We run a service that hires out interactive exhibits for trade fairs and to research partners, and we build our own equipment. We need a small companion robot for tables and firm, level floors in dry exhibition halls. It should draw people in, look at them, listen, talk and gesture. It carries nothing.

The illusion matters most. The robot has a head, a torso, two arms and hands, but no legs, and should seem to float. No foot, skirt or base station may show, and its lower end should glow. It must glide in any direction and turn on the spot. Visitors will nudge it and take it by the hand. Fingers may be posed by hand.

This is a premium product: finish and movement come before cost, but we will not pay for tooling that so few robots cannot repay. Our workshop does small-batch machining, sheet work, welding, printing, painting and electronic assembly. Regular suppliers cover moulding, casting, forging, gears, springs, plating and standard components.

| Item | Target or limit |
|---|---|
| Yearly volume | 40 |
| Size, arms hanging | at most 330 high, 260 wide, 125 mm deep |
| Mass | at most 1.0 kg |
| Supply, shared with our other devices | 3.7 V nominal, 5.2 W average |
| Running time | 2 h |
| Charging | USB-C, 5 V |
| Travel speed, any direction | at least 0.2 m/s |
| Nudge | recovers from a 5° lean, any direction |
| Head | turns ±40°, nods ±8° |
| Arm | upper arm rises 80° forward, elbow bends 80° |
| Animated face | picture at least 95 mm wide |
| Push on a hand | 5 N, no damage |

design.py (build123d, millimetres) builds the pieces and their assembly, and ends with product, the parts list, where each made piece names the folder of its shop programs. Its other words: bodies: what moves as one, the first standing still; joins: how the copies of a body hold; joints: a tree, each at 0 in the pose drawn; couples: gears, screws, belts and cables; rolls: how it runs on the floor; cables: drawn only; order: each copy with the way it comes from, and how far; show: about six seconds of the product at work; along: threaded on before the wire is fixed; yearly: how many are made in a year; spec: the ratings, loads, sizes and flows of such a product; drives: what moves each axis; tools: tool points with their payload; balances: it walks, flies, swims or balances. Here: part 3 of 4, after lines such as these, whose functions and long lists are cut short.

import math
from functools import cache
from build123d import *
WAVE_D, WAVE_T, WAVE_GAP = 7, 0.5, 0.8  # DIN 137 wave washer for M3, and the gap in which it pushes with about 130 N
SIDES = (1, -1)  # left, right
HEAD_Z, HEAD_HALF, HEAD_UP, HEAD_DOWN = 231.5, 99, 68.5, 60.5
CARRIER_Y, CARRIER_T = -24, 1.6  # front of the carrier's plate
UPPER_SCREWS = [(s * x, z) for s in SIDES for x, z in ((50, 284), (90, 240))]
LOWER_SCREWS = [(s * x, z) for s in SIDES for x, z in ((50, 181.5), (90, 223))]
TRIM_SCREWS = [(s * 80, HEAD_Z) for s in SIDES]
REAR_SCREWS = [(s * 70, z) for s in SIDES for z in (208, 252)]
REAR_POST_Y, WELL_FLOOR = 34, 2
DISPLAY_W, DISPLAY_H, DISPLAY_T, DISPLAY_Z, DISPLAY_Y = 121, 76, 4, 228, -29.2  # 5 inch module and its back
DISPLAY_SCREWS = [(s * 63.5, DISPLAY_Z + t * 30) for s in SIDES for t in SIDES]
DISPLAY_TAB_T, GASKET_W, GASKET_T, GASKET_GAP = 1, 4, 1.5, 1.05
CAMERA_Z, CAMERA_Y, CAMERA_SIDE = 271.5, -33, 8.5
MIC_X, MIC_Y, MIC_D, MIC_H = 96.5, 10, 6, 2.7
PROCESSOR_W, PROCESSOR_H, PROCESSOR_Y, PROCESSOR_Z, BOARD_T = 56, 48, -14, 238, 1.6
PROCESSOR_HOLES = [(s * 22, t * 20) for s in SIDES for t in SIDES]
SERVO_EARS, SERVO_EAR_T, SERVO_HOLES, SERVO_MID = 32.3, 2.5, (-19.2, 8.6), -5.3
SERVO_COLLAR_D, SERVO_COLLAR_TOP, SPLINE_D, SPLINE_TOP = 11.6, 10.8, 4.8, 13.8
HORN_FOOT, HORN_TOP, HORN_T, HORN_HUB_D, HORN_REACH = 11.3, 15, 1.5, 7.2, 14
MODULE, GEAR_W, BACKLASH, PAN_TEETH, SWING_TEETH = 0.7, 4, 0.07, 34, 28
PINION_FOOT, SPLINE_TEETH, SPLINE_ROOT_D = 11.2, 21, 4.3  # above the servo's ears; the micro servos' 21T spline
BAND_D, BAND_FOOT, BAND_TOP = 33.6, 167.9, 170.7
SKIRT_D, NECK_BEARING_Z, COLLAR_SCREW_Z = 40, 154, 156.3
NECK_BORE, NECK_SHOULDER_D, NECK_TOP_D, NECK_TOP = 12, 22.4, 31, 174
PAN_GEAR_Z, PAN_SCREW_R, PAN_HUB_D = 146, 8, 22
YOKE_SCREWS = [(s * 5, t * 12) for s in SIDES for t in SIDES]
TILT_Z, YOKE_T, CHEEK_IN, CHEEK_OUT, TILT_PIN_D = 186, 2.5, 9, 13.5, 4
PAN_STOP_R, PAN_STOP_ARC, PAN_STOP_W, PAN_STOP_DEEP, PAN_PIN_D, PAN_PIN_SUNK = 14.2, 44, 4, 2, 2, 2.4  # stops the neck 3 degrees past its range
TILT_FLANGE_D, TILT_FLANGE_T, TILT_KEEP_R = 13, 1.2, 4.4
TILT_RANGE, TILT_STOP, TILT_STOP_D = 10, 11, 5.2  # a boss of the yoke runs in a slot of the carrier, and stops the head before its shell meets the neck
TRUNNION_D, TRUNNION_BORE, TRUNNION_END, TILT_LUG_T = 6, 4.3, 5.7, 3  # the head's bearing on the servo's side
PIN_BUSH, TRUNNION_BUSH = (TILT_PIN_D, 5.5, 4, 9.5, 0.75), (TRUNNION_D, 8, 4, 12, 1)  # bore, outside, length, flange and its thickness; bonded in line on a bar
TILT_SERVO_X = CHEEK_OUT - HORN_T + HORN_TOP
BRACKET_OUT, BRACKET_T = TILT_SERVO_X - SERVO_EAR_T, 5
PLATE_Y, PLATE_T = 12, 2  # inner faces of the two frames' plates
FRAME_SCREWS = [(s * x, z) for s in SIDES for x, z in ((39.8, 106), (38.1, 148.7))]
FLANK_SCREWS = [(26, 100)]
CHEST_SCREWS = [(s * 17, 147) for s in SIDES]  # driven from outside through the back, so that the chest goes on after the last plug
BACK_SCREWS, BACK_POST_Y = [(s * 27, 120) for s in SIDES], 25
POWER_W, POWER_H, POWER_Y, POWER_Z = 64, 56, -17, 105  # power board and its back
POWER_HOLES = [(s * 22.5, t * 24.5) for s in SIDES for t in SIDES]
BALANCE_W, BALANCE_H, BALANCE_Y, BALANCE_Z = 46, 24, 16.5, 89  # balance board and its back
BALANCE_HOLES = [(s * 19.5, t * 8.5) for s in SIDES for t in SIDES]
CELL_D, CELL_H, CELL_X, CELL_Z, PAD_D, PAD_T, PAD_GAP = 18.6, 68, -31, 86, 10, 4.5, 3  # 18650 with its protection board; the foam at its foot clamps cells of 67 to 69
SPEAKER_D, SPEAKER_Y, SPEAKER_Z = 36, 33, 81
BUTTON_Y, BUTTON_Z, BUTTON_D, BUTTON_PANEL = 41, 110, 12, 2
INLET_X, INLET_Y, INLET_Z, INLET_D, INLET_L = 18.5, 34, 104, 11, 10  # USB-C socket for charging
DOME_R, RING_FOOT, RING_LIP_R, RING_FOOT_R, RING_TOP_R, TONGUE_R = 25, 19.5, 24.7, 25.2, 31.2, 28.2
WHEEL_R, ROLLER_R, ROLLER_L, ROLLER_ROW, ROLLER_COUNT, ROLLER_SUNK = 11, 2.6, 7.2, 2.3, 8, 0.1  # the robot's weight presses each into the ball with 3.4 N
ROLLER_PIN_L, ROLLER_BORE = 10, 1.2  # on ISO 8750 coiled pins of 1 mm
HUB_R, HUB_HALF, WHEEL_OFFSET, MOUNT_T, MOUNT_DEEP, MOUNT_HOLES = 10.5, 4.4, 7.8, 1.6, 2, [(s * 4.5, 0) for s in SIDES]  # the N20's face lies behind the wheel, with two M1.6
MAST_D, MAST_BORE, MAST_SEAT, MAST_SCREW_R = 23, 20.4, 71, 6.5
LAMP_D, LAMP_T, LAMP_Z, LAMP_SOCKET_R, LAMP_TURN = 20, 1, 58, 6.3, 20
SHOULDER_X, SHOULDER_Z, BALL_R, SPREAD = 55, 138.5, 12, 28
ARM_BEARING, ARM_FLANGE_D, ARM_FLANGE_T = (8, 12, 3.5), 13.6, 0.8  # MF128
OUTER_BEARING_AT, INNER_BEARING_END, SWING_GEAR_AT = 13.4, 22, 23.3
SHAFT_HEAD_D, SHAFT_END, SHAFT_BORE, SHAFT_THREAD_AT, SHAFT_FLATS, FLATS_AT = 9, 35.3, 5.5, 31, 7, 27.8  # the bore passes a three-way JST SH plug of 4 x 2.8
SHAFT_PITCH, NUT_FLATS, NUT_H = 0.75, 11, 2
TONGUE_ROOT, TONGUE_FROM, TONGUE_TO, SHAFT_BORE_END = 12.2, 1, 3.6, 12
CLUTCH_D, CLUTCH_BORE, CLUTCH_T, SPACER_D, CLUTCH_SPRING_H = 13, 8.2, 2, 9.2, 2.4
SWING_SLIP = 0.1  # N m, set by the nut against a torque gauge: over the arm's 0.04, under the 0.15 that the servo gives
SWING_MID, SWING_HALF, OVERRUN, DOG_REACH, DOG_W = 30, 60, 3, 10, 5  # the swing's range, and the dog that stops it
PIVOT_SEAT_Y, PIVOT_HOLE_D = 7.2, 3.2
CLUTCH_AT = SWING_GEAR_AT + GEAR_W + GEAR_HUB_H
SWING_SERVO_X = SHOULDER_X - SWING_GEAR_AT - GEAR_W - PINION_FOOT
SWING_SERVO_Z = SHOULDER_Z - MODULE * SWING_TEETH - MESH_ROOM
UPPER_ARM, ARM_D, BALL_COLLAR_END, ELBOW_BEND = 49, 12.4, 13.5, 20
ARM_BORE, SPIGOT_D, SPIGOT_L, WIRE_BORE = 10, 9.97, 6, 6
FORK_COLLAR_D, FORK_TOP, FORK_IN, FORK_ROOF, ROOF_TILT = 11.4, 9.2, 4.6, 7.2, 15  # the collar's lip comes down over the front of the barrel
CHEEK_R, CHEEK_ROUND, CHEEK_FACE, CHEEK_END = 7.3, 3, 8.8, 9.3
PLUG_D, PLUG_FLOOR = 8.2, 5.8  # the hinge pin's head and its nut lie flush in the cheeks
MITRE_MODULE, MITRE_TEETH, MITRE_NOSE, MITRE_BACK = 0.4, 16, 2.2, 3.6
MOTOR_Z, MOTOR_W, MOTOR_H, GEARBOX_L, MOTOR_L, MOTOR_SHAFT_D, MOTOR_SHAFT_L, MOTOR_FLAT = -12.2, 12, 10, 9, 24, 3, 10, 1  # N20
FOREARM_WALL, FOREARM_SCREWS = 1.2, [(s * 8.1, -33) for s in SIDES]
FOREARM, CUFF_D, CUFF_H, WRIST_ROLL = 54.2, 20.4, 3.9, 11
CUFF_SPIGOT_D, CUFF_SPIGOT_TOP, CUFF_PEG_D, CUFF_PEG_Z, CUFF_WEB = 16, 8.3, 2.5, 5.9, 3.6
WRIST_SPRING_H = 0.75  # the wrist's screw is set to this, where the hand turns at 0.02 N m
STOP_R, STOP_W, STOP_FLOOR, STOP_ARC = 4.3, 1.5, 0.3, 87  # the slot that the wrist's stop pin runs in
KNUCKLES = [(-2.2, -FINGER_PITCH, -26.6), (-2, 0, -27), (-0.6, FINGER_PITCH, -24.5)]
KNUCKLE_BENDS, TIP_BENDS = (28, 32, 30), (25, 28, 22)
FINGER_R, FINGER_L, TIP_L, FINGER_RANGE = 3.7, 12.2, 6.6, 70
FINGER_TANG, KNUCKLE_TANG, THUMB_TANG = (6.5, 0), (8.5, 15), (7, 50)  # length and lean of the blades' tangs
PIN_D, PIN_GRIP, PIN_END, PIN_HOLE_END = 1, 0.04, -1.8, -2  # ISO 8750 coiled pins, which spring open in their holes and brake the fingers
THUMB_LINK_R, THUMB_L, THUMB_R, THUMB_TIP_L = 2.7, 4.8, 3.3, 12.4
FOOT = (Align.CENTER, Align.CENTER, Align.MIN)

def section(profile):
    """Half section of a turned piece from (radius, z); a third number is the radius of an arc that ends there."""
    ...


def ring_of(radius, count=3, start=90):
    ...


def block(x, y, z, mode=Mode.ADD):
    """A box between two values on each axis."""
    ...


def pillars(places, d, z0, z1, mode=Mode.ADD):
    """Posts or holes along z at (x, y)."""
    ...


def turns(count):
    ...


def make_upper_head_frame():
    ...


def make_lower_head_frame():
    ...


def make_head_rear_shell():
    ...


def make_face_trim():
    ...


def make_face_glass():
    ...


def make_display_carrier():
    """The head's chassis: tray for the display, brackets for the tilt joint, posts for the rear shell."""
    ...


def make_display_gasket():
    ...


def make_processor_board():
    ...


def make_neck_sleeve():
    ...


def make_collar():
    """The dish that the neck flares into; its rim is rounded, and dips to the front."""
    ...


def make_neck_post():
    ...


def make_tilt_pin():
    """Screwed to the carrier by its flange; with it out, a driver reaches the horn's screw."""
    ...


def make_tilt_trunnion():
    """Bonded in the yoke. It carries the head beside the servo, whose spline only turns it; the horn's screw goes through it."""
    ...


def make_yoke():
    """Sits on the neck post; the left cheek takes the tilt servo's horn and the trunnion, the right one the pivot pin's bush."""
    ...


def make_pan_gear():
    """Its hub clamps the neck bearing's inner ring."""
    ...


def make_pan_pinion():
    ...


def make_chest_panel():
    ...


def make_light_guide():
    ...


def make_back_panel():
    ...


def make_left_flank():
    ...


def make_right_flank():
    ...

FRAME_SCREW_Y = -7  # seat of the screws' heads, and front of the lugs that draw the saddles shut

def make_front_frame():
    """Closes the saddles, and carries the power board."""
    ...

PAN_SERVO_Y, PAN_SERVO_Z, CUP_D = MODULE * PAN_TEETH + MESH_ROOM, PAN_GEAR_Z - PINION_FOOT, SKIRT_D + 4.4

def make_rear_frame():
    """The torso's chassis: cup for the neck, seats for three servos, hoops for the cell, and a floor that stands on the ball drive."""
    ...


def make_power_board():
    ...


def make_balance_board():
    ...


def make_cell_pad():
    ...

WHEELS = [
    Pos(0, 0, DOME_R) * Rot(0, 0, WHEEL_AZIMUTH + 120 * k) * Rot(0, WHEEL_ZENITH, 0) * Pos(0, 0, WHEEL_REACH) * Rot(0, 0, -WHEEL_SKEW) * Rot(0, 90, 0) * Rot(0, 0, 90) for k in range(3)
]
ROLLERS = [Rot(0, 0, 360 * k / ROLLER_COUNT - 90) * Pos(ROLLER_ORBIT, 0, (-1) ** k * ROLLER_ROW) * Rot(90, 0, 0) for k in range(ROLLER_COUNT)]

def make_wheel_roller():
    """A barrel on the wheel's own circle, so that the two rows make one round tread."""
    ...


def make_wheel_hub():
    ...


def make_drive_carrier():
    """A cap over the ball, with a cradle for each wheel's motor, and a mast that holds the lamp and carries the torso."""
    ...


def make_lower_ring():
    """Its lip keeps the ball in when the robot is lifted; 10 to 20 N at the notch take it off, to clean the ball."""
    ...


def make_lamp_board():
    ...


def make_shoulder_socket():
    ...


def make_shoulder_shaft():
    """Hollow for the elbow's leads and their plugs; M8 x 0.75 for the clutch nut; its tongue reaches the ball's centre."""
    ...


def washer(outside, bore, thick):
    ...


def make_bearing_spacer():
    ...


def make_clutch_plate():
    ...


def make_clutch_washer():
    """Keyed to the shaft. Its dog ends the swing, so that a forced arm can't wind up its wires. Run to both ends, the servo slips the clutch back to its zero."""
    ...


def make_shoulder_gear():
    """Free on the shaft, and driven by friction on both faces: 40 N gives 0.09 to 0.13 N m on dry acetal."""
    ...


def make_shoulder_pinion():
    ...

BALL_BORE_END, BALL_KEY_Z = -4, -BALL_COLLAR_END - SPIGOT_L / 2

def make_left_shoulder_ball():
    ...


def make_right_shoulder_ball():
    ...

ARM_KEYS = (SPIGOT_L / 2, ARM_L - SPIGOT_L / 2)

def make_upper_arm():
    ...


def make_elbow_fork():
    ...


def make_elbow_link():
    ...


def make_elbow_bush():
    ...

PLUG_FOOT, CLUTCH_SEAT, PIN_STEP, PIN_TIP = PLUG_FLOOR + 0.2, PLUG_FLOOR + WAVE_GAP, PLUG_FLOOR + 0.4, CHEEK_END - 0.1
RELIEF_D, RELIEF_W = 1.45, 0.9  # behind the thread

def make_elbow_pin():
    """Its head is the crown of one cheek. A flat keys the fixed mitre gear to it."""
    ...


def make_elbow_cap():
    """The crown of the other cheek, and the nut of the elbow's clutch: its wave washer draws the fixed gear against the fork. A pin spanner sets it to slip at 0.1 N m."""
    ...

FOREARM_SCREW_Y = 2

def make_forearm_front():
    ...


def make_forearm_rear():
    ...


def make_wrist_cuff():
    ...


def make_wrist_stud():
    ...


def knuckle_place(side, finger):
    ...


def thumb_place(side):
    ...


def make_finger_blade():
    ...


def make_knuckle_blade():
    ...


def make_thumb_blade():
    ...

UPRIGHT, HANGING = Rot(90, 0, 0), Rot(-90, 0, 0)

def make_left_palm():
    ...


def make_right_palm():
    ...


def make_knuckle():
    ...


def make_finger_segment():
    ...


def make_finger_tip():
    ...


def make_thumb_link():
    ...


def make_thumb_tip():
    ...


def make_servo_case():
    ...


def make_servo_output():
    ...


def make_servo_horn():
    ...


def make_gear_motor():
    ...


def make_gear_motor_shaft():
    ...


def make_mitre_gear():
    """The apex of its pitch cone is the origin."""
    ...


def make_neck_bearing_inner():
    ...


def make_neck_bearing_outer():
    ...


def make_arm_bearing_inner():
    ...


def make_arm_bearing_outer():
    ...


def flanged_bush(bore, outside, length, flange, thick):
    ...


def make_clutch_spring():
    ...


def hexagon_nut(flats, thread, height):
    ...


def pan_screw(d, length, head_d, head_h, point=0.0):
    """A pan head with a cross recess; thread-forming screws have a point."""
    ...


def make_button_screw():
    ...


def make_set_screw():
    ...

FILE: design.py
def coiled_pin(d, length):
    with BuildPart() as pin:
        Cylinder((d + PIN_GRIP) / 2, length, align=FOOT)
        chamfer(pin.edges().filter_by(GeomType.CIRCLE), d / 10)
        pillars([(0, 0)], 0.6 * d, 0, length, Mode.SUBTRACT)
    return pin.part


def make_wrist_spring():
    """Three waves, 0.9 high when free."""
    sheet = 0.1
    rise = (WRIST_SPRING_H - sheet) / 2
    rims = [Edge.make_spline([(d / 2 * math.cos(a), d / 2 * math.sin(a), rise + rise * math.cos(3 * a)) for a in turns(36)], periodic=True) for d in (3.2, WAVE_D)]
    with BuildPart() as spring:
        extrude(Face.make_surface_from_curves(*rims), amount=sheet, dir=(0, 0, 1))
    return spring.part


def make_display():
    with BuildPart() as display:
        Box(DISPLAY_W, DISPLAY_H, DISPLAY_T, align=FOOT)
        with BuildSketch(Plane.XY.offset(DISPLAY_T)):
            Rectangle(108, 65)  # what lights up
        extrude(amount=-0.3, mode=Mode.SUBTRACT)
        with BuildSketch():
            with Locations(*[(x, z - DISPLAY_Z) for x, z in DISPLAY_SCREWS]):
                RectangleRounded(7, 7, 1.5)
                Circle(1.1, mode=Mode.SUBTRACT)
        extrude(amount=DISPLAY_TAB_T)
    return display.part


def make_camera():
    with BuildPart() as camera:
        Box(CAMERA_SIDE, CAMERA_SIDE, 3.5, align=FOOT)
        Cylinder(3, 6, align=FOOT)
        pillars([(0, 0)], 2.4, 5.5, 6, Mode.SUBTRACT)
    return camera.part


def make_microphone():
    with BuildPart() as can:
        Cylinder(MIC_D / 2, MIC_H, align=FOOT)
        fillet(can.edges().group_by(Axis.Z)[-1], 0.25)
        block((-1.8, 1.8), (-1.8, 1.8), (-0.2, 0))  # solder pads
    return can.part


def make_cell():
    with BuildPart() as cell:
        Cylinder(CELL_D / 2, CELL_H, align=FOOT)
        fillet(cell.edges().filter_by(GeomType.CIRCLE), 0.8)
    return cell.part


def make_speaker():
    with BuildPart() as speaker:
        revolve(section([(0, -5.5), (8, -5.5), (8, -3.5), (14.9, -3.5), (15.3, -1.2), (SPEAKER_D / 2, -1.2), (SPEAKER_D / 2, 0), (15.6, 0), (15.6, -0.5), (5.8, -2.2), (0, -0.8, -14)]), Axis.Z)
        block((-3, 3), (-14, -8.5), (-4.1, -3.5))  # solder pads
    return speaker.part


BUTTON_TRAVEL = 1.5


def make_button_body():
    with BuildPart() as body:
        revolve(section([(0, -18), (5, -18), (5, -12), (BUTTON_D / 2, -12), (BUTTON_D / 2, 0), (7, 0), (7, 0.7), (6.2, 1.5), (4.6, 1.5), (4.6, -1 - BUTTON_TRAVEL), (0, -1 - BUTTON_TRAVEL)]), Axis.Z)
        for s in SIDES:
            block((s * 2.25, s * 2.75), (-1.1, 1.1), (-23, -18))
    return body.part


def make_button():
    with BuildPart() as button:
        pillars([(0, 0)], 9.1, -1, 1.8)
        fillet(button.edges().sort_by(Axis.Z)[-1], 0.25)
    return button.part


def make_dome_ball():
    with BuildPart() as dome:
        Sphere(DOME_R)
    return dome.part

def make_inlet():
    with BuildPart() as inlet:
        revolve(section([(0, -INLET_L), (INLET_D / 2, -INLET_L), (INLET_D / 2, 0), (6.75, 0), (6.75, 0.7), (6.2, 1.2), (0, 1.2)]), Axis.Z)
        with BuildSketch(Plane.XY.offset(1.2)):  # USB Type-C mouth
            SlotOverall(8.34, 2.56)
        extrude(amount=-6.2, mode=Mode.SUBTRACT)
        block((-3.35, 3.35), (-0.35, 0.35), (-5, -0.3))
    return inlet.part


# ======== Where everything stands
X, Y, Z = Vector(1, 0, 0), Vector(0, 1, 0), Vector(0, 0, 1)
FINGERS = range(len(KNUCKLES))


def at(origin, z_dir, x_dir=None):
    return Location(Plane(Vector(origin), x_dir=x_dir or (Z if abs(z_dir.X) > 0.9 else X), z_dir=z_dir))


def point(place, x=0.0, y=0.0, z=0.0):
    return (place * Pos(x, y, z)).position


def way(place, direction):
    return (place * Pos(direction)).position - place.position


def facing(places, y, direction):
    """Places for screws at (x, z) whose heads bear at y and look that way."""
    return [at((x, y, z), direction) for x, z in places]


def shoulder(side, inward=0.0):
    return Pos(side * SHOULDER_X, 0, SHOULDER_Z) * Rot(0, -side * 90, 0) * Pos(0, 0, inward)


def ball(side):
    return Pos(side * SHOULDER_X, 0, SHOULDER_Z) * Rot(0, -side * SPREAD, 0)


def elbow(side):
    return ball(side) * Pos(0, 0, -UPPER_ARM)


def forearm(side):
    return elbow(side) * Rot(-ELBOW_BEND, 0, 0)


def cuff(side):
    return forearm(side) * Pos(0, 0, -FOREARM)


def hand(side):
    return cuff(side) * Rot(0, 0, side * WRIST_ROLL)


def finger(side, k):
    return hand(side) * knuckle_place(side, k) * Rot(0, side * KNUCKLE_BENDS[k], 0)


def finger_tip(side, k):
    return finger(side, k) * Pos(0, 0, -FINGER_L) * Rot(0, side * TIP_BENDS[k], 0)


def thumb(side):
    return hand(side) * thumb_place(side)


def thumb_tip(side):
    return thumb(side) * Pos(0, 0, -THUMB_L)


def handed(side):
    """A flat piece is turned over for the right hand."""
    return Rot(0, 0, 90 - 90 * side)


def swing_servo(side):
    return at((side * SWING_SERVO_X, 0, SWING_SERVO_Z), side * X)


FLIP, REARWARD = Rot(0, 180, 0), Rot(-90, 0, 0)
PAN_SERVO, TILT_SERVO = Pos(0, PAN_SERVO_Y, PAN_SERVO_Z), at((TILT_SERVO_X, 0, TILT_Z), -X, Y)
SERVOS = [PAN_SERVO, swing_servo(1), swing_servo(-1), TILT_SERVO]
POWER, PROCESSOR = at((0, POWER_Y, POWER_Z), -Y), at((0, PROCESSOR_Y, PROCESSOR_Z), Y, -X)
BUTTON, TILT_PIN = at((0, BUTTON_Y, BUTTON_Z), Y, Z), at((-BRACKET_OUT, 0, TILT_Z), X, -Y)
INLET, BALANCE, LAMP = at((INLET_X, INLET_Y, INLET_Z), Y), at((0, BALANCE_Y, BALANCE_Z), Y, -X), Rot(0, 0, LAMP_TURN) * at((0, 0, LAMP_Z), -Z)
WHEEL_MOTORS = [place * Pos(0, 0, -WHEEL_OFFSET) for place in WHEELS]
SPLINES = [servo * Rot(0, 0, turn) for servo, turn in zip(SERVOS, (180 / PAN_TEETH, 180 / SWING_TEETH, 180 / SWING_TEETH, 180))]
MOTOR_TURN = Rot(0, 0, ELBOW_BEND - 180 / MITRE_TEETH)
DIGITS = [(s, k) for s in SIDES for k in FINGERS]

# Sockets on the boards, in each board's own x and y
POWER_SOCKETS = {
    "left elbow": (9.3, 23.5), "right elbow": (-9.3, 23.5), "left encoder": (9.3, 18.5), "right encoder": (-9.3, 18.5), "head": (-4.2, 13),
    "left swing": (14, 7), "right swing": (-14, 7), "pan": (4.6, 7), "cell": (17.5, -9), "inlet": (17.15, -24),
    "button": (-17.5, -17), "speaker": (-17.2, -24), "lamp": (6.1, 1.3), "balance": (-28.6, -9),
}
BALANCE_SOCKETS = {"feed": (19.6, 0), "wheel 1": (10.5, -8.6), "wheel 2": (0, -8.6), "wheel 3": (-10.5, -8.6)}
PROCESSOR_SOCKETS = {"body": (0, -19.5), "tilt": (-12.5, -19.5), "left ear": (-23.5, -7.5), "right ear": (23.5, -7.5), "camera": (0, 19), "display": (-23, 7)}

if __name__ == "__main__":
    servo_case, servo_output, mitre_gear = make_servo_case(), make_servo_output(), make_mitre_gear()
    socket, shaft, spacer, swing_gear, swing_pinion = make_shoulder_socket(), make_shoulder_shaft(), make_bearing_spacer(), make_shoulder_gear(), make_shoulder_pinion()
    arm_inner, arm_outer, clutch_plate, clutch_washer = make_arm_bearing_inner(), make_arm_bearing_outer(), make_clutch_plate(), make_clutch_washer()
    clutch_spring, clutch_nut, wave_washer, nylon_washer = make_clutch_spring(), hexagon_nut(NUT_FLATS, ARM_BEARING[0], NUT_H), washer(WAVE_D, 3.2, WAVE_T), washer(7, 3.2, 0.5)
    upper_arm, fork, link, bush, elbow_pin, elbow_cap = make_upper_arm(), make_elbow_fork(), make_elbow_link(), make_elbow_bush(), make_elbow_pin(), make_elbow_cap()
    motor, motor_shaft, forearm_front, forearm_rear = make_gear_motor(), make_gear_motor_shaft(), make_forearm_front(), make_forearm_rear()
    wrist_cuff, stud, knuckle, segment, tip = make_wrist_cuff(), make_wrist_stud(), make_knuckle(), make_finger_segment(), make_finger_tip()
    thumb_link, thumb_end, microphone, wrist_spring = make_thumb_link(), make_thumb_tip(), make_microphone(), make_wrist_spring()
    short_screw, long_screw, small_screw = pan_screw(2, 6, 3.8, 1.66, 1.6), pan_screw(2, 8, 3.8, 1.66, 1.6), pan_screw(1.6, 6, 3, 1.33, 1.3)
    m2x5, m2x6, m2x8 = (pan_screw(2, length, 4, 1.6) for length in (5, 6, 8))
    frame_screw = pan_screw(2, 12, 3.8, 1.66, 1.6)
    button_screw, set_screw, short_pin, long_pin = make_button_screw(), make_set_screw(), coiled_pin(PIN_D, 4), coiled_pin(PIN_D, 5)
    finger_blade, knuckle_blade, thumb_blade = make_finger_blade(), make_knuckle_blade(), make_thumb_blade()
    sleeve, chest_screw, motor_screw = washer(WIRE_BORE + 0.1, 5.3, SPIGOT_L), pan_screw(2, 10, 3.8, 1.66, 1.6), pan_screw(1.6, 3, 3.2, 1.3)
    wheel_motor, wheel_shaft, hub, roller, roller_pin = make_gear_motor(), make_gear_motor_shaft(), make_wheel_hub(), make_wheel_roller(), coiled_pin(PIN_D, ROLLER_PIN_L)
    bearing_places = [place for s in SIDES for place in (shoulder(s, OUTER_BEARING_AT), shoulder(s, INNER_BEARING_END) * FLIP)]

    assembly = Compound(children=[
        Location() * make_rear_frame(),  # Rear frame-1
        Location() * make_front_frame(),  # Front frame-1
        Location() * make_chest_panel(),  # Chest panel-1
        Location() * make_light_guide(),  # Light guide-1
        Location() * make_left_flank(),  # Left flank-1
        Location() * make_right_flank(),  # Right flank-1
        Location() * make_back_panel(),  # Back panel-1
        Location() * make_lower_ring(),  # Lower ring-1
        Pos(0, 0, DOME_R) * make_dome_ball(),  # Dome ball-1
        Location() * make_drive_carrier(),  # Drive carrier-1
        *[at((x, y, MAST_SEAT - WELL_FLOOR), -Z) * short_screw for x, y in ring_of(MAST_SCREW_R)],  # Mast screw
        *[place * wheel_motor for place in WHEEL_MOTORS],  # Wheel motor
        *[place * wheel_shaft for place in WHEEL_MOTORS],  # Wheel motor shaft
        *[place * Pos(x, y, MOUNT_T) * motor_screw for place in WHEEL_MOTORS for x, y in MOUNT_HOLES],  # Motor screw
        *[place * hub for place in WHEELS],  # Wheel hub
        *[place * seat * roller for place in WHEELS for seat in ROLLERS],  # Wheel roller
        *[place * seat * Pos(0, 0, -ROLLER_PIN_L / 2) * roller_pin for place in WHEELS for seat in ROLLERS],  # Roller pin
        LAMP * make_lamp_board(),  # Lamp board-1
        POWER * make_power_board(),  # Power board-1
        BALANCE * make_balance_board(),  # Balance board-1
        at((CELL_X - PAD_GAP, 0, CELL_Z), X) * make_cell_pad(),  # Cell pad-1
        at((CELL_X, 0, CELL_Z), X) * make_cell(),  # Cell-1
        at((0, SPEAKER_Y, SPEAKER_Z), Y) * make_speaker(),  # Speaker-1
        BUTTON * make_button_body(),  # Button body-1
        BUTTON * make_button(),  # Button-1
        BUTTON * Pos(0, 0, -BUTTON_PANEL - 3) * hexagon_nut(14, BUTTON_D, 3),  # Button nut-1
        INLET * make_inlet(),  # Charging socket-1
        INLET * Pos(0, 0, -BUTTON_PANEL - NUT_H) * hexagon_nut(13, INLET_D, NUT_H),  # Socket nut-1
        *[place * frame_screw for place in facing(FRAME_SCREWS, FRAME_SCREW_Y, -Y)],  # Frame screw
        *[place * long_screw for place in facing([(s * x, z) for s in SIDES for x, z in FLANK_SCREWS], PLATE_Y + PLATE_T, Y)],  # Flank screw
        *[place * chest_screw for place in facing(CHEST_SCREWS, PLATE_Y + PLATE_T + WELL_FLOOR, Y)],  # Chest screw
        *[place * long_screw for place in facing(BACK_SCREWS, BACK_POST_Y + WELL_FLOOR, Y)],  # Back screw
        *[POWER * Pos(x, y, BOARD_T) * short_screw for x, y in POWER_HOLES],  # Board screw
        *[PROCESSOR * Pos(x, y, BOARD_T) * short_screw for x, y in PROCESSOR_HOLES],  # Board screw
        *[BALANCE * Pos(x, y, BOARD_T) * short_screw for x, y in BALANCE_HOLES],  # Board screw
        LAMP * Pos(0, 0, LAMP_T) * short_screw,  # Lamp screw-1

        *[place * servo_case for place in SERVOS],  # Servo case
        *[place * servo_output for place in SPLINES],  # Servo output
        *[place * Pos(x, 0, SERVO_EAR_T) * long_screw for place in SERVOS[:3] for x in SERVO_HOLES],  # Servo screw
        *[TILT_SERVO * Pos(x, 0, 0) * FLIP * long_screw for x in SERVO_HOLES],  # Servo screw
        *[place * Pos(0, 0, PINION_FOOT + GEAR_W) * m2x5 for place in SERVOS[:3]],  # Spline screw
        TILT_SERVO * Pos(0, 0, HORN_TOP) * m2x5,  # Spline screw-4
        SPLINES[0] * Pos(0, 0, PINION_FOOT) * make_pan_pinion(),  # Pan pinion-1
        Pos(0, 0, PAN_GEAR_Z) * make_pan_gear(),  # Pan gear-1
        *[at((x, y, PAN_GEAR_Z), -Z) * m2x8 for x, y in ring_of(PAN_SCREW_R)],  # Pan gear screw
        Location() * make_neck_sleeve(),  # Neck sleeve-1
        Location() * make_collar(),  # Collar-1
        *[at((s * CUP_D / 2, 0, COLLAR_SCREW_Z), s * X) * m2x6 for s in SIDES],  # Collar screw
        Pos(0, 0, NECK_BEARING_Z) * make_neck_bearing_outer(),  # Neck bearing outer-1
        Pos(0, 0, NECK_BEARING_Z) * make_neck_bearing_inner(),  # Neck bearing inner-1
        Location() * make_neck_post(),  # Neck post-1
        at((0, PAN_STOP_R, BAND_FOOT + PAN_PIN_SUNK), -Z) * coiled_pin(PAN_PIN_D, 4),  # Neck stop-1
        Location() * make_yoke(),  # Yoke-1
        *[Pos(x, y, NECK_TOP + YOKE_T) * m2x8 for x, y in YOKE_SCREWS],  # Yoke screw
        at((TRUNNION_END, 0, TILT_Z), X) * make_tilt_trunnion(),  # Tilt trunnion-1
        at((TRUNNION_END, 0, TILT_Z), -X) * flanged_bush(*TRUNNION_BUSH),  # Trunnion bush-1
        at((-CHEEK_OUT, 0, TILT_Z), -X) * flanged_bush(*PIN_BUSH),  # Tilt pin bush-1
        SPLINES[3] * make_servo_horn(),  # Servo horn-1
        at((CHEEK_OUT, 0, TILT_Z + HORN_REACH), X) * short_screw,  # Horn screw-1
        TILT_PIN * make_tilt_pin(),  # Tilt pin-1
        TILT_PIN * Pos(TILT_KEEP_R, 0, -TILT_FLANGE_T) * FLIP * short_screw,  # Tilt pin screw-1

        Location() * make_display_carrier(),  # Display carrier-1
        at((0, DISPLAY_Y + GASKET_GAP, DISPLAY_Z), -Y) * make_display_gasket(),  # Display gasket-1
        at((0, DISPLAY_Y, DISPLAY_Z), -Y) * make_display(),  # Display-1
        *[place * short_screw for place in facing(DISPLAY_SCREWS, DISPLAY_Y - DISPLAY_TAB_T, -Y)],  # Display screw
        at((0, CAMERA_Y, CAMERA_Z), -Y) * make_camera(),  # Camera-1
        PROCESSOR * make_processor_board(),  # Processor board-1
        *[at((s * (MIC_X - MIC_H), MIC_Y, HEAD_Z), s * X) * microphone for s in SIDES],  # Microphone
        Location() * make_face_trim(),  # Face trim-1
        Location() * make_face_glass(),  # Face glass-1
        Location() * make_upper_head_frame(),  # Upper head frame-1
        Location() * make_lower_head_frame(),  # Lower head frame-1
        Location() * make_head_rear_shell(),  # Head rear shell-1
        *[place * short_screw for place in facing(TRIM_SCREWS + UPPER_SCREWS + LOWER_SCREWS, CARRIER_Y + CARRIER_T, Y)],  # Face screw
        *[place * long_screw for place in facing(REAR_SCREWS, REAR_POST_Y + WELL_FLOOR, Y)],  # Head screw

        *[shoulder(s) * socket for s in SIDES],  # Shoulder socket
        *[place * arm_outer for place in bearing_places],  # Shoulder bearing outer
        *[place * arm_inner for place in bearing_places],  # Shoulder bearing inner
        *[shoulder(s) * shaft for s in SIDES],  # Shoulder shaft
        *[shoulder(s, OUTER_BEARING_AT + ARM_BEARING[2]) * spacer for s in SIDES],  # Bearing spacer
        *[shoulder(s, INNER_BEARING_END) * clutch_plate for s in SIDES],  # Clutch plate
        *[shoulder(s, SWING_GEAR_AT) * swing_gear for s in SIDES],  # Shoulder gear
        *[shoulder(s, CLUTCH_AT + CLUTCH_T / 2) * Rot(0, 90 - 90 * s, 0) * clutch_washer for s in SIDES],  # Clutch washer
        *[shoulder(s, CLUTCH_AT + CLUTCH_T) * clutch_spring for s in SIDES],  # Clutch spring
        *[shoulder(s, CLUTCH_AT + CLUTCH_T + CLUTCH_SPRING_H) * clutch_nut for s in SIDES],  # Clutch nut
        *[place * Pos(0, 0, PINION_FOOT) * swing_pinion for place in SPLINES[1:3]],  # Shoulder pinion
        ball(1) * make_left_shoulder_ball(),  # Left shoulder ball-1
        ball(-1) * make_right_shoulder_ball(),  # Right shoulder ball-1
        *[ball(s) * Pos(0, TONGUE_TO, 0) * REARWARD * nylon_washer for s in SIDES],  # Friction washer
        *[ball(s) * Pos(0, PIVOT_SEAT_Y, 0) * REARWARD * wave_washer for s in SIDES],  # Ball spring
        *[ball(s) * Pos(0, PIVOT_SEAT_Y + WAVE_GAP, 0) * REARWARD * button_screw for s in SIDES],  # Ball screw
        *[elbow(s) * Pos(0, 0, FORK_TOP) * upper_arm for s in SIDES],  # Upper arm
        *[elbow(s) * Pos(0, ARM_D / 2 - 0.15, FORK_TOP + z) * REARWARD * set_screw for s in SIDES for z in ARM_KEYS],  # Arm screw
        *[elbow(s) * fork for s in SIDES],  # Elbow fork
        *[elbow(s) * Pos(0, 0, FORK_TOP) * sleeve for s in SIDES],  # Wire sleeve
        *[elbow(s) * Rot(0, -90, 0) * elbow_pin for s in SIDES],  # Elbow pin
        *[elbow(s) * Rot(0, 90, 0) * elbow_cap for s in SIDES],  # Elbow cap
        *[elbow(s) * Rot(0, 90, 0) * Pos(0, 0, PLUG_FLOOR) * wave_washer for s in SIDES],  # Elbow spring
        *[elbow(s) * Rot(0, 90, 0) * mitre_gear for s in SIDES],  # Mitre gear
        *[forearm(s) * MOTOR_TURN * FLIP * mitre_gear for s in SIDES],  # Mitre gear
        *[forearm(s) * link for s in SIDES],  # Elbow link
        *[forearm(s) * Rot(0, t * 90, 0) * bush for s in SIDES for t in SIDES],  # Elbow bush
        *[forearm(s) * Pos(0, 0, MOTOR_Z) * motor for s in SIDES],  # Gear motor
        *[forearm(s) * Pos(0, 0, MOTOR_Z) * MOTOR_TURN * motor_shaft for s in SIDES],  # Gear motor shaft
        *[forearm(s) * forearm_front for s in SIDES],  # Forearm front
        *[forearm(s) * forearm_rear for s in SIDES],  # Forearm rear
        *[forearm(s) * place * small_screw for s in SIDES for place in facing(FOREARM_SCREWS, FOREARM_SCREW_Y, Y)],  # Forearm screw
        *[cuff(s) * wrist_cuff for s in SIDES],  # Wrist cuff
        *[cuff(s) * Pos(0, -STOP_R, STOP_FLOOR + 0.2) * short_pin for s in SIDES],  # Stop pin
        *[hand(s) * stud for s in SIDES],  # Wrist stud
        *[hand(s) * Pos(0, 0, CUFF_WEB) * wrist_spring for s in SIDES],  # Wrist spring
        *[hand(s) * Pos(0, 0, CUFF_WEB + WRIST_SPRING_H) * button_screw for s in SIDES],  # Wrist screw
        hand(1) * make_left_palm(),  # Left palm-1
        hand(-1) * make_right_palm(),  # Right palm-1
        *[finger(s, k) * knuckle for s, k in DIGITS],  # Knuckle
        *[finger(s, k) * segment for s, k in DIGITS],  # Finger segment
        *[hand(s) * knuckle_place(s, k) * handed(s) * UPRIGHT * knuckle_blade for s, k in DIGITS],  # Knuckle blade
        *[thumb(s) * handed(s) * UPRIGHT * thumb_blade for s in SIDES],  # Thumb blade
        *[finger(s, k) * Pos(0, 0, -FINGER_L) * handed(s) * UPRIGHT * finger_blade for s, k in DIGITS],  # Finger blade
        *[thumb_tip(s) * handed(s) * HANGING * finger_blade for s in SIDES],  # Finger blade
        *[finger_tip(s, k) * tip for s, k in DIGITS],  # Finger tip
        *[finger(s, k) * Pos(0, PIN_END, 0) * REARWARD * short_pin for s, k in DIGITS],  # Knuckle pin
        *[finger_tip(s, k) * Pos(0, PIN_END, 0) * REARWARD * long_pin for s, k in DIGITS],  # Finger pin
        *[thumb(s) * thumb_link for s in SIDES],  # Thumb link
        *[thumb_tip(s) * thumb_end for s in SIDES],  # Thumb tip
        *[place * Pos(0, PIN_END, 0) * REARWARD * short_pin for s in SIDES for place in (thumb(s), thumb_tip(s))],  # Thumb pin
    ])


# ======== The product
WHITE, GREY, DARK, BLACK = "#eceef2 paint", "#767c82 paint", "#44474c paint", "#1b1c1f paint"
BRIGHT = "steel"
SMOKED, LIT, GLOWING = "#08090b plastic", "#bdf6ff plastic", "#c4f7fb plastic"
SHELL, ALLOY = "PA12", "aluminium 6061-T6"
SERVO = "hobby servo micro 13 g, metal gears, 0.18 N m"
MOTOR = "N20 gear motor with Hall encoder, 6 V, 60 rpm, 0.045 N m, 0.17 N m and 0.4 A at stall"
WHEEL_MOTOR = "N20 gear motor with Hall encoder, 3 V, 500 rpm, 0.006 N m, 0.024 N m and 0.6 A at stall"
SWITCH = "panel push button 12 mm, latching, flush, 2 A"
NECK_BALLS, ARM_BALLS = "ball bearing 6704-ZZ 20 x 27 x 4", "flanged ball bearing MF128-ZZ 8 x 12 x 3.5"
NAMES = {1: "left", -1: "right"}
FINGER_NAMES = ("index", "middle", "little")


def thread(male, d, pitch, start, end):
    return {"male": male, "d": d, "pitch": pitch, "from": list(start), "to": list(end)}


def made(name, material, finish, **more):
    return {name: {"folder": name.lower().replace(" ", "_"), "material": material, "finish": finish, **more}}


def unit(name, bought, material, finish, grams, **more):
    return {name: {"bought": bought, "material": material, "finish": finish, "grams": grams, **more}}


def standard(bought, *names, **more):
    return {name: {"bought": bought, **more} for name in names}


def copies(name, *numbers):
    return [f"{name}-{n}" for n in numbers]


def each(name, count, first=1):
    return copies(name, *range(first, first + count))


def hinge(name, on, moves, place, axis, span=None, **more):
    return {"name": name, "type": "hinge", "on": on, "moves": moves, "at": place.position, "axis": way(place, axis), **({"range": span} if span else {}), **more}


def put(names, direction=None, travel=30, **more):
    return {"put": [names] if isinstance(names, str) else names, **({"from": direction, "travel": travel} if direction is not None else {}), **more}


def group(name, *steps):
    return {"group": name, "steps": list(steps)}


BALL_THREAD = [thread(False, 2, 0.4, (0, SPIGOT_D / 2, BALL_KEY_Z), (0, WIRE_BORE / 2, BALL_KEY_Z))]
pieces = {
    **made("Upper head frame", SHELL, WHITE), **made("Lower head frame", SHELL, WHITE), **made("Head rear shell", SHELL, WHITE),
    **made("Face trim", SHELL, DARK), **made("Face glass", "PC", SMOKED), **made("Display carrier", SHELL, "black plastic"),
    **made("Display gasket", "foam", "black foam"), **made("Processor board", "FR4", "green"),
    **made("Neck sleeve", ALLOY, "black anodised"), **made("Neck post", ALLOY, BRIGHT), **made("Yoke", SHELL, "black plastic"),
    **made("Pan gear", "acetal (POM)", "white plastic"), **made("Pan pinion", "acetal (POM)", "white plastic"),
    **made("Chest panel", SHELL, WHITE), **made("Back panel", SHELL, WHITE), **made("Left flank", SHELL, WHITE), **made("Right flank", SHELL, WHITE),
    **made("Light guide", "resin", LIT), **made("Front frame", SHELL, "#55595e plastic"), **made("Rear frame", SHELL, "#55595e plastic"),
    **made("Power board", "FR4", "green"), **made("Lamp board", "FR4", "white"), **made("Cell pad", "foam", "black foam"),
    **made("Lower ring", SHELL, GREY), **made("Drive carrier", SHELL, "white plastic"),
    **made("Shoulder socket", ALLOY, BRIGHT),
    **made("Shoulder shaft", "stainless steel 303", "stainless steel", threads=[thread(True, ARM_BEARING[0], SHAFT_PITCH, (0, 0, SHAFT_END), (0, 0, SHAFT_THREAD_AT))]),
    **made("Bearing spacer", "brass C360", "brass"), **made("Clutch plate", "brass C360", "brass"), **made("Clutch washer", "stainless steel 304", "stainless steel"),
    **made("Shoulder gear", "acetal (POM)", "white plastic"), **made("Shoulder pinion", "acetal (POM)", "white plastic"),
    **made("Left shoulder ball", ALLOY, BRIGHT, threads=BALL_THREAD), **made("Right shoulder ball", ALLOY, BRIGHT, threads=BALL_THREAD),
    **made("Upper arm", ALLOY, BRIGHT), **made("Elbow fork", "aluminium 7075-T6", BRIGHT), **made("Elbow link", ALLOY, BRIGHT),
    **made("Elbow pin", "aluminium 7075-T6", BRIGHT, threads=[thread(True, 2, 0.4, (0, 0, -PIN_TIP), (0, 0, -PIN_STEP - RELIEF_W))]),
    **made("Elbow cap", "aluminium 7075-T6", BRIGHT, threads=[thread(False, 2, 0.4, (0, 0, CLUTCH_SEAT), (0, 0, CHEEK_END))]),
    **made("Elbow bush", "acetal (POM)", "black plastic"), **made("Forearm front", SHELL, WHITE), **made("Forearm rear", SHELL, WHITE),
    **made("Wrist cuff", ALLOY, BRIGHT), **made("Wrist stud", ALLOY, "black anodised"), **made("Left palm", SHELL, WHITE), **made("Right palm", SHELL, WHITE),
    **made("Knuckle", "brass C360", BRIGHT), **made("Finger segment", SHELL, WHITE), **made("Finger tip", SHELL, WHITE),
    **made("Thumb link", "brass C360", BRIGHT), **made("Thumb tip", SHELL, WHITE), **made("Tilt pin", "aluminium 7075-T6", "aluminium"),
    **made("Finger blade", "aluminium 7075-T6", "aluminium"), **made("Knuckle blade", "aluminium 7075-T6", "aluminium"), **made("Thumb blade", "aluminium 7075-T6", "aluminium"),
    **made("Tilt trunnion", "aluminium 7075-T6", "aluminium"), **made("Collar", SHELL, BLACK),
    **made("Wheel hub", SHELL, "white plastic"), **made("Wheel roller", ALLOY, "grey anodised"), **made("Balance board", "FR4", "green"),

    **unit("Servo case", SERVO, "pa6, glass-filled", "black plastic", 12.7),
    **unit("Servo output", SERVO, "brass", "brass", 0.7, threads=[thread(False, 2, 0.4, (0, 0, SPLINE_TOP), (0, 0, SPLINE_TOP - 4.5))]),
    **unit("Servo horn", "single-arm horn, 21 teeth", "pom", "white plastic", 0.3),
    **unit("Gear motor", MOTOR, "steel", "zinc steel", 11.2), **unit("Gear motor shaft", MOTOR, "steel", "steel", 0.75),
    **unit("Wheel motor", WHEEL_MOTOR, "steel", "zinc steel", 11.2, threads=[thread(False, 1.6, 0.35, (x, y, 0), (x, y, -MOUNT_DEEP)) for x, y in MOUNT_HOLES]),
    **unit("Wheel motor shaft", WHEEL_MOTOR, "steel", "steel", 0.75),
    **unit("Dome ball", "solid polyurethane ball 50 mm, ground, translucent, 90 Shore A", "polyurethane rubber", GLOWING, 74),
    **unit("Mitre gear", "mitre gear, module 0.4, 16 teeth, D bore 3", "steel C45", "steel", 0.33),
    **unit("Neck bearing inner", NECK_BALLS, "steel", "steel", 2.4), **unit("Neck bearing outer", NECK_BALLS, "steel", "steel", 3.5),
    **unit("Shoulder bearing inner", ARM_BALLS, "steel", "steel", 0.4), **unit("Shoulder bearing outer", ARM_BALLS, "steel", "steel", 0.7),
    **unit("Trunnion bush", "flanged plain bush 6 x 8 x 4, flange 12, plastic", "filled pa6 with solid lubricant", "dark grey plastic", 0.22),
    **unit("Tilt pin bush", "flanged plain bush 4 x 5.5 x 4, flange 9.5, plastic", "filled pa6 with solid lubricant", "dark grey plastic", 0.12),
    **unit("Clutch spring", "crest-to-crest wave spring 12 x 8.5, 4.3 free, 40 N at 2.4", "spring steel", "bright steel", 0.25),
    **unit("Clutch nut", "panel nut M8 x 0.75, 11 across flats", "brass", "nickel", 0.9, threads=[thread(False, ARM_BEARING[0], SHAFT_PITCH, (0, 0, 0), (0, 0, NUT_H))]),
    **unit("Display", "5 inch TFT display 800 x 480 with SPI controller, 5 V 1.2 W", "glass", "#101820 plastic", 62),
    **unit("Camera", "camera module 2 megapixel with SPI bridge, 3.3 V 0.2 W", "plastic", "black plastic", 1),
    **unit("Microphone", "digital MEMS microphone in a 6 mm can, PDM, -26 dBFS, 3.3 V", "aluminium", "aluminium", 0.25),
    **unit("Cell", "lithium-ion cell 18650, 3.7 V, 3500 mAh, 10 A, with protection board, thermistor and lead", "steel can in shrink sleeve", "blue plastic", 48),
    **unit("Speaker", "loudspeaker, 36 mm, 8 ohm 0.5 W", "zinc steel", "zinc steel", 9),
    **unit("Button body", SWITCH, "stainless steel 304", "stainless steel", 5, threads=[thread(True, BUTTON_D, 0.75, (0, 0, 0), (0, 0, -12))]),
    **unit("Button", SWITCH, "stainless steel 304", "stainless steel", 0.8),
    **unit("Button nut", "panel nut M12 x 0.75", "brass", "nickel", 1.1, threads=[thread(False, BUTTON_D, 0.75, (0, 0, 0), (0, 0, 3))]),
    **unit("Charging socket", "USB-C panel socket M11, 5 V 3 A, with CC resistors and lead", "plastic", "black plastic", 2, threads=[thread(True, INLET_D, 1, (0, 0, 0), (0, 0, -INLET_L))]),
    **unit("Socket nut", "panel nut M11 x 1", "brass", "nickel", 0.9, threads=[thread(False, INLET_D, 1, (0, 0, 0), (0, 0, NUT_H))]),
    **standard("TAPPING 2x12", "Frame screw"), **standard("TAPPING 2x8", "Flank screw", "Back screw", "Servo screw", "Head screw"), **standard("TAPPING 2x10", "Chest screw"),

    **standard("ISO7045 M1.6x3", "Motor screw"), **unit("Roller pin", "coiled spring pin ISO 8750 1 x 10", "spring steel", "bright steel", 0.04),
    **standard("TAPPING 2x6", "Board screw", "Display screw", "Face screw", "Horn screw", "Tilt pin screw", "Mast screw", "Lamp screw"), **standard("TAPPING 1.6x6", "Forearm screw"),
    **standard("ISO7045 M2x5", "Spline screw"), **standard("ISO7045 M2x6", "Collar screw"), **standard("ISO7045 M2x8", "Pan gear screw", "Yoke screw"),
    **standard("ISO7380 M3x8", "Ball screw", "Wrist screw"), **standard("ISO4026 M2x3", "Arm screw"),
    **standard("DIN137 M3", "Ball spring", "Elbow spring"), **standard("NYLON M3", "Friction washer"),
    **unit("Wrist spring", "wave spring washer 3.2 x 7 x 0.1, for 3 mm shaft, 0.9 free, 18 N at 0.75", "spring steel", "bright steel", 0.025, flexible=True),
    **unit("Neck stop", "coiled spring pin ISO 8750 2 x 4", "spring steel", "bright steel", 0.06),
    **standard("coiled spring pin ISO 8750 1 x 4", "Knuckle pin", "Thumb pin", "Stop pin", material="spring steel", finish="bright steel", grams=0.016),
    **unit("Wire sleeve", "PTFE sleeving, 5.3 bore, 0.4 wall, cut 6 long", "PTFE", "white plastic", 0.09),
    **unit("Finger pin", "coiled spring pin ISO 8750 1 x 5", "spring steel", "bright steel", 0.02),
}

bodies = {
    "torso": ["Rear frame-1"],
    "button": ["Button-1"],
    "ball": ["Dome ball-1"],
    "pan pinion": ["Servo output-1", "Pan pinion-1", "Spline screw-1"],
    "neck": ["Neck post-1", "Neck stop-1", "Neck bearing inner-1", "Pan gear-1", *each("Pan gear screw", 3), "Yoke-1", "Tilt trunnion-1", "Tilt pin bush-1", *each("Yoke screw", 4), "Servo horn-1", "Horn screw-1", "Servo output-4", "Spline screw-4"],
    "head": [
        "Display carrier-1", "Trunnion bush-1", "Servo case-4", *each("Servo screw", 2, 7), "Tilt pin-1", "Tilt pin screw-1", "Display gasket-1", "Display-1", *each("Display screw", 4), "Camera-1",
        "Processor board-1", *each("Board screw", 4, 5), *each("Microphone", 2), "Face trim-1", "Face glass-1", "Upper head frame-1", "Lower head frame-1",
        "Head rear shell-1", *each("Face screw", 10), *each("Head screw", 4),
    ],
}
joints = [
    hinge("neck pan", "torso", "neck", Pos(0, 0, NECK_BEARING_Z + 2), Z, [-45, 45]),
    hinge("pan pinion", "torso", "pan pinion", PAN_SERVO * Pos(0, 0, SERVO_COLLAR_TOP), Z),
    hinge("neck tilt", "neck", "head", Pos(0, 0, TILT_Z), X, [-TILT_RANGE, TILT_RANGE]),
    {"name": "button", "type": "slide", "on": "torso", "moves": "button", "at": BUTTON.position, "axis": -Y, "range": [0, BUTTON_TRAVEL]},
    {"name": "ball", "type": "ball", "on": "torso", "moves": "ball", "at": Z * DOME_R, "axis": Z, "range": {"tilt": [-360, 360], "lean": [-360, 360], "turn": [-360, 360]}},  # caged by the three wheels, which roll it any way, and the ring
]
couples = [{"follows": "pan pinion", "drive": "neck pan", "ratio": -1, "between": ["Pan pinion-1", "Pan gear-1"]}]
SERVO_RATING = {"rated": 0.06, "peak": 0.17}  # a third of the servo's stall torque, and that torque behind one mesh
drives = [
    {"joint": "neck pan", "by": ["Servo case-1", "Servo output-1"], **SERVO_RATING, "speed": 120},
    {"joint": "neck tilt", "by": ["Servo case-4", "Servo output-4"], **SERVO_RATING, "speed": 90},
]
joins = [
    ["Tilt trunnion-1", "Yoke-1", "glue"], ["Tilt pin bush-1", "Yoke-1", "glue"], ["Trunnion bush-1", "Display carrier-1", "glue"],
    ["Neck bearing outer-1", "Neck sleeve-1", "press"], ["Collar-1", "Neck sleeve-1", "glue"],
    ["Neck stop-1", "Neck post-1", "press"], ["Face glass-1", "Face trim-1", "glue"], ["Camera-1", "Display carrier-1", "glue"],
    ["Microphone-1", "Head rear shell-1", "glue"], ["Microphone-2", "Head rear shell-1", "glue"], ["Light guide-1", "Chest panel-1", "glue"],
    ["Speaker-1", "Back panel-1", "glue"], ["Cell pad-1", "Rear frame-1", "glue"], ["Cell-1", "Rear frame-1", "snap"],
    ["Lower ring-1", "Drive carrier-1", "snap"], ["Display gasket-1", "Display carrier-1", "glue"],
]
tools, wheel_steps, shoulder_steps, arm_steps = [], [], [], []

for n, place in enumerate(WHEELS, 1):
    name, hub, motor, along = f"wheel {n}", f"Wheel hub-{n}", [f"Wheel motor-{n}", f"Wheel motor shaft-{n}"], way(place, Z)
    rollers = {(n - 1) * ROLLER_COUNT + k: place * seat for k, seat in enumerate(ROLLERS, 1)}
    bodies |= {name: [hub, motor[1], *copies("Roller pin", *rollers)]} | {f"roller {m}": [f"Wheel roller-{m}"] for m in rollers}
    joints += [hinge(name, "torso", name, place, Z), *[hinge(f"roller {m}", name, f"roller {m}", seat, Z) for m, seat in rollers.items()]]
    drives.append({"joint": name, "by": motor, "rated": 0.006, "peak": 0.024, "speed": 2250})  # the wheel sits on the motor's shaft, and drives the ball by friction
    joins += [[hub, motor[1], "glue"], *[[pin, hub, "press"] for pin in copies("Roller pin", *rollers)]]
    wheel_steps += [
        put(motor, path=[-along * (MOTOR_SHAFT_L + 0.5), way(place, Y) * 15]), put(each("Motor screw", 2, 2 * n - 1), along, 8),
        group(name, put(hub), *[step for m, seat in rollers.items() for step in (put(f"Wheel roller-{m}", way(seat, X), 8), put(f"Roller pin-{m}", way(seat, Z), 14))]),
        put(f"@{name}", path=[along * 8.5, way(place, Y) * 15]),
    ]

for n, s in enumerate(SIDES, 1):
    side, pair, servo = NAMES[s], (2 * n - 1, 2 * n), n + 1
    one = lambda *names: [f"{name}-{n}" for name in names]
    ball_copy, palm, wheel, pinion = f"{side.title()} shoulder ball-1", f"{side.title()} palm-1", f"Mitre gear-{n}", f"Mitre gear-{n + 2}"
    thumb_end_blade = f"Finger blade-{len(DIGITS) + n}"
    bearings = [[f"Shoulder bearing {ring}-{k}" for ring in ("outer", "inner")] for k in pair]
    bodies |= {
        f"{side} pinion": [f"Servo output-{servo}", f"Spline screw-{servo}", *one("Shoulder pinion")],
        f"{side} shoulder": one("Shoulder shaft", "Bearing spacer", "Clutch plate", "Shoulder gear", "Clutch washer", "Clutch spring", "Clutch nut", "Friction washer", "Ball spring", "Ball screw")
        + copies("Shoulder bearing inner", *pair),
        f"{side} upper arm": [ball_copy, wheel, *one("Upper arm", "Elbow fork", "Wire sleeve", "Elbow pin", "Elbow cap", "Elbow spring"), *copies("Arm screw", *pair)],
        f"{side} forearm": one("Elbow link", "Gear motor", "Forearm front", "Forearm rear", "Wrist cuff", "Stop pin") + copies("Elbow bush", *pair) + copies("Forearm screw", *pair),
        f"{side} motor": [pinion, *one("Gear motor shaft")],
        f"{side} hand": [palm, *one("Wrist stud", "Wrist spring", "Wrist screw", "Thumb blade"), *each("Knuckle blade", 3, 3 * n - 2)],
        f"{side} thumb": one("Thumb link") + copies("Thumb pin", *pair),
        f"{side} thumb tip": [*one("Thumb tip"), thumb_end_blade],
    }
    joints += [  # the controller keeps swing and elbow together under 120 degrees from the pose as drawn, so that the hand stays 10 off the head at any spread, pan and tilt
        hinge(f"{side} swing", "torso", f"{side} shoulder", Pos(shoulder(s, OUTER_BEARING_AT + 4).position), -X, [SWING_MID - SWING_HALF, SWING_MID + SWING_HALF]),
        hinge(f"{side} pinion", "torso", f"{side} pinion", Pos(point(swing_servo(s), z=SERVO_COLLAR_TOP)), -X),
        hinge(f"{side} spread", f"{side} shoulder", f"{side} upper arm", ball(s), -s * Y, [15 - SPREAD, 60 - SPREAD], holds_by=[*one("Ball spring"), ball_copy]),
        hinge(f"{side} elbow", f"{side} upper arm", f"{side} forearm", elbow(s), -X, [-ELBOW_BEND, 90 - ELBOW_BEND]),
        hinge(f"{side} motor", f"{side} forearm", f"{side} motor", forearm(s) * Pos(0, 0, MOTOR_Z), Z),
        hinge(f"{side} wrist", f"{side} forearm", f"{side} hand", cuff(s), s * Z, [-90 - WRIST_ROLL, 90 - WRIST_ROLL], holds_by=one("Wrist spring", "Wrist cuff")),
        hinge(f"{side} thumb", f"{side} hand", f"{side} thumb", thumb(s), s * Y, [0, FINGER_RANGE], holds_by=[f"Thumb pin-{pair[0]}", *one("Thumb blade")]),
        hinge(f"{side} thumb tip", f"{side} thumb", f"{side} thumb tip", thumb_tip(s), s * Y, [0, FINGER_RANGE], holds_by=[f"Thumb pin-{pair[1]}", thumb_end_blade]),
    ]
    couples += [
        {"follows": f"{side} pinion", "drive": f"{side} swing", "ratio": -1, "between": one("Shoulder pinion", "Shoulder gear")},
        {"follows": f"{side} motor", "drive": f"{side} elbow", "ratio": 1, "between": [pinion, wheel]},
    ]
    drives += [
        {"joint": f"{side} swing", "by": [f"Servo case-{servo}", f"Servo output-{servo}"], **SERVO_RATING, "peak": SWING_SLIP, "speed": 120},  # the clutch passes no more
        {"joint": f"{side} elbow", "by": one("Gear motor", "Gear motor shaft"), "rated": 0.035, "peak": 0.085, "speed": 90},  # on a cell that is down to 3.4 V
    ]
    joins += [
        [pinion, *one("Gear motor shaft"), "glue"], [*one("Gear motor", "Elbow link"), "glue"], [*one("Friction washer", "Shoulder shaft"), "glue"],
        *[[bush, *one("Elbow link"), "press"] for bush in copies("Elbow bush", *pair)],
        [*one("Wrist stud"), palm, "glue"], [*one("Stop pin", "Wrist cuff"), "press"], [*one("Wire sleeve", "Elbow fork"), "press"],
        *[[rings[0], *one("Shoulder socket"), "press"] for rings in bearings],
        *[[pin, *one("Thumb link"), "press"] for pin in copies("Thumb pin", *pair)],
        [*one("Ball screw", "Shoulder shaft"), "glue"], [*one("Wrist screw", "Wrist stud"), "glue"], [*one("Clutch nut", "Shoulder shaft"), "glue"], [*one("Elbow cap", "Elbow pin"), "glue"],
        [*one("Thumb blade"), palm, "glue"], [thumb_end_blade, *one("Thumb tip"), "glue"],
    ]
    tools.append({"on": palm, "at": point(finger_tip(s, 1), z=-TIP_L), "payload_kg": 0})
    inward = -s * X
    shoulder_steps += [
        group(
            f"{side} shoulder", put(one("Shoulder socket")), put(bearings[0], -inward, 12), put(one("Shoulder shaft"), -inward, 30), put(one("Bearing spacer"), inward, 18),
            put(bearings[1], inward, 16), *[put(one(name), inward, 14) for name in ("Clutch plate", "Shoulder gear", "Clutch washer", "Clutch spring", "Clutch nut")],
            put(one("Friction washer"), Y, 14),
        ),
        put(f"@{side} shoulder", -Y, 50),
        put(one("Shoulder pinion"), path=[-inward * (GEAR_W + 0.1), -Y * 50]),
        put(f"Spline screw-{servo}", -inward, 25),
    ]
    finger_steps = []
    for k in FINGERS:
        m, name = 3 * (n - 1) + k + 1, f"{side} {FINGER_NAMES[k]}"
        bodies |= {name: [f"Knuckle-{m}", f"Finger segment-{m}", f"Finger blade-{m}", f"Knuckle pin-{m}"], f"{name} tip": [f"Finger tip-{m}", f"Finger pin-{m}"]}
        joints += [
            hinge(name, f"{side} hand", name, finger(s, k), s * Y, [-KNUCKLE_BENDS[k], FINGER_RANGE - KNUCKLE_BENDS[k]], holds_by=[f"Knuckle pin-{m}", f"Knuckle blade-{m}"]),
            hinge(f"{name} tip", name, f"{name} tip", finger_tip(s, k), s * Y, [-TIP_BENDS[k], FINGER_RANGE - TIP_BENDS[k]], holds_by=[f"Finger pin-{m}", f"Finger blade-{m}"]),
        ]
        joins += [[f"Knuckle-{m}", f"Finger segment-{m}", "glue"], [f"Knuckle pin-{m}", f"Knuckle-{m}", "press"], [f"Finger pin-{m}", f"Finger tip-{m}", "press"]]
        joins += [[f"Knuckle blade-{m}", palm, "glue"], [f"Finger blade-{m}", f"Finger segment-{m}", "glue"]]
        behind, down = way(finger(s, k), Y), way(finger(s, k), -Z)
        finger_steps += [
            put(f"Knuckle blade-{m}", way(hand(s) * Rot(0, s * KNUCKLE_TANG[1], 0), -Z), 12),
            group(name, put(f"Finger segment-{m}"), put(f"Knuckle-{m}", -down, 8), put(f"Finger blade-{m}", down, 8), put(f"Finger tip-{m}", down, 10), put(f"Finger pin-{m}", behind, 8)),
            put(f"@{name}", down, 12),
            put(f"Knuckle pin-{m}", path=[behind * 5.7, way(hand(s) * Rot(0, s * FINGER_RANGE / 2, 0), -Z * 25)]),
        ]
    along, rear, out, hinge_way = way(forearm(s), Z), way(forearm(s), Y), way(ball(s), Z), way(elbow(s), X)
    arm_steps += [
        group(
            f"{side} hand", put(palm), put(one("Wrist stud"), along, 10), *finger_steps,
            put(one("Thumb blade"), way(thumb(s) * Rot(0, s * THUMB_TANG[1], 0), -Z), 14),
            group(f"{side} thumb", put(one("Thumb tip")), put(thumb_end_blade, way(thumb(s), Z), 8), put(one("Thumb link"), way(thumb(s), Z), 8), put(f"Thumb pin-{pair[1]}", way(thumb(s), Y), 8)),
            put(f"@{side} thumb", way(thumb(s), -Z), 25), put(f"Thumb pin-{pair[0]}", way(thumb(s), Y), 25),
            put(one("Wrist cuff"), along, 10), put(one("Stop pin"), along, 10), put(one("Wrist spring"), along, 10), put(one("Wrist screw"), along, 16),
        ),
        group(
            f"{side} arm", put(one("Elbow link")), put(pinion, hinge_way, 14), put(one("Gear motor", "Gear motor shaft"), -along, 20), put(wheel, hinge_way, 10),
            put(f"Elbow bush-{pair[0]}", hinge_way, 8), put(f"Elbow bush-{pair[1]}", -hinge_way, 8), put(one("Elbow fork"), out, 20),
            put(one("Elbow pin"), -hinge_way, 24), put(one("Elbow spring"), hinge_way, 8), put(one("Elbow cap"), hinge_way, 8),
            put(one("Forearm front"), -rear, 14), put(f"@{side} hand", rear, 20), put(one("Forearm rear"), rear, 14), put(copies("Forearm screw", *pair), rear, 16),
            put(one("Wire sleeve"), out, 10), put(one("Upper arm"), out, 10), put(ball_copy, out, 10), put(copies("Arm screw", *pair), Y, 6),
        ),
        put(f"@{side} arm", -inward, 30), put(one("Ball spring"), Y, 8), put(one("Ball screw"), Y, 14),
    ]

order = [
    put("Rear frame-1"), put("Cell pad-1", -Y, 20),
    put(["Servo case-1", "Servo output-1"], Y), put(each("Servo screw", 2), Z), put("Pan pinion-1", Z, 15), put("Spline screw-1", Z, 15),
    *[step for n, s in enumerate(SIDES, 2) for step in (put([f"Servo case-{n}", f"Servo output-{n}"], -Y), put(each("Servo screw", 2, 2 * n - 1), s * X, 35))],
    *shoulder_steps,
    group(
        "neck", put("Neck sleeve-1"), put(["Neck bearing outer-1", "Neck bearing inner-1"], -Z, 10), put("Collar-1", Z, 14),
        group("post", put("Neck post-1"), put("Neck stop-1", -Z, 22)), put("@post", Z, 20), put("Pan gear-1", -Z, 10), put(each("Pan gear screw", 3), -Z, 12),
    ),
    put("@neck", Z), put("Collar screw-1", X, 12), put("Collar screw-2", -X, 12),
    group("drive", put("Drive carrier-1"), *wheel_steps),
    put("@drive", path=[-Z * 2, -Y * 70]), put(each("Mast screw", 3), -Z, 55), put("Lamp board-1", -Z, 45), put("Lamp screw-1", -Z, 45),
    put("Balance board-1", Y, 30), put(each("Board screw", 4, 9), Y, 20),
    group("front", put("Front frame-1"), put("Power board-1", path=[-Y * 1, Z * 80]), put(each("Board screw", 4), -Y, 20)),
    put("@front", -Y, 40), put(each("Frame screw", 4), -Y, 40), put("Cell-1", X, 75),
    put("Left flank-1", X), put("Right flank-1", -X), put(each("Flank screw", 2), Y, 35),
    *arm_steps,
    group("yoke", put("Yoke-1"), put("Tilt trunnion-1", X, 10), put("Tilt pin bush-1", -X, 10), put("Servo horn-1", X, 10), put("Horn screw-1", X, 10)),
    put("@yoke", Z, 10), put(each("Yoke screw", 4), Z, 15), group("carrier", put("Display carrier-1"), put("Trunnion bush-1", -X, 8)),
    put("@carrier", path=[-X * (TILT_LUG_T + 0.2), -Y * 70]), put(["Servo case-4", "Servo output-4"], X, 20), put(each("Servo screw", 2, 7), X, 12),
    put("Spline screw-4", path=[-X * 13, Y * 30]), put("Tilt pin-1", -X, 20), put("Tilt pin screw-1", -X, 10),
    put("Display gasket-1", -Y, 10), put("Display-1", -Y, 10), put(each("Display screw", 4), -Y, 10), put("Camera-1", -Y, 10),
    put("Processor board-1", Y, 55), put(each("Board screw", 4, 5), Y, 12),
    group("face", put("Face trim-1"), put("Face glass-1", -Y, 25)),
    put("@face", -Y), put(each("Face screw", 2), Y, 12), put("Upper head frame-1", -Y, 55), put("Lower head frame-1", -Y, 55), put(each("Face screw", 8, 3), Y, 12),
    group("rear shell", put("Head rear shell-1"), put("Microphone-1", path=[-X * 10, -Y * 45]), put("Microphone-2", path=[X * 10, -Y * 45])),
    put("@rear shell", Y, 65), put(each("Head screw", 4), Y, 25),
    group("back", put("Back panel-1"), put("Speaker-1", -Y), put(["Button body-1", "Button-1"], Y), put("Button nut-1", -Y), put("Charging socket-1", Y), put("Socket nut-1", -Y)),
    put("@back", Y, 45), put(each("Back screw", 2), Y, 25),
    group("chest", put("Chest panel-1"), put("Light guide-1", Y)),
    put("@chest", -Y, 60), put(each("Chest screw", 2), Y, 35),  # until now the power board's sockets lie open, and every lead has been plugged in
    put("Dome ball-1", -Z, 35), put("Lower ring-1", -Z, 30),
]


def lead(d, finish, *stretches):
    return {"d": d, "finish": finish, "through": [stop for stretch in stretches for stop in stretch]}


def cores(d, colours, side, *stretches):
    """Wires that run side by side without twisting; at the far end they lie in a row along `side`."""
    stops = [(body, Vector(place), Vector(heading).normalized()) for stretch in stretches for body, place, heading in stretch]
    sides = [side]
    for (*_, after), (*_, before) in zip(stops[::-1], stops[-2::-1]):
        sides.insert(0, sides[0] - (before + after) * (sides[0].dot(before) / (1 + before.dot(after))))
    offsets = [(k - (len(colours) - 1) / 2) * (d + 0.02) for k in range(len(colours))]
    return [
        lead(d, f"{colour} rubber", [[body, place + row * offset, heading] for (body, place, heading), row in zip(stops, sides)])
        for colour, offset in zip(colours, offsets)
    ]


def stacked(d, colours, pitch, stops):
    """Wires that take the same way, one above the other."""
    return [lead(d, f"{colour} rubber", [[body, place + Z * pitch * ((len(colours) - 1) / 2 - k), heading] for body, place, heading in stops]) for k, colour in enumerate(colours)]
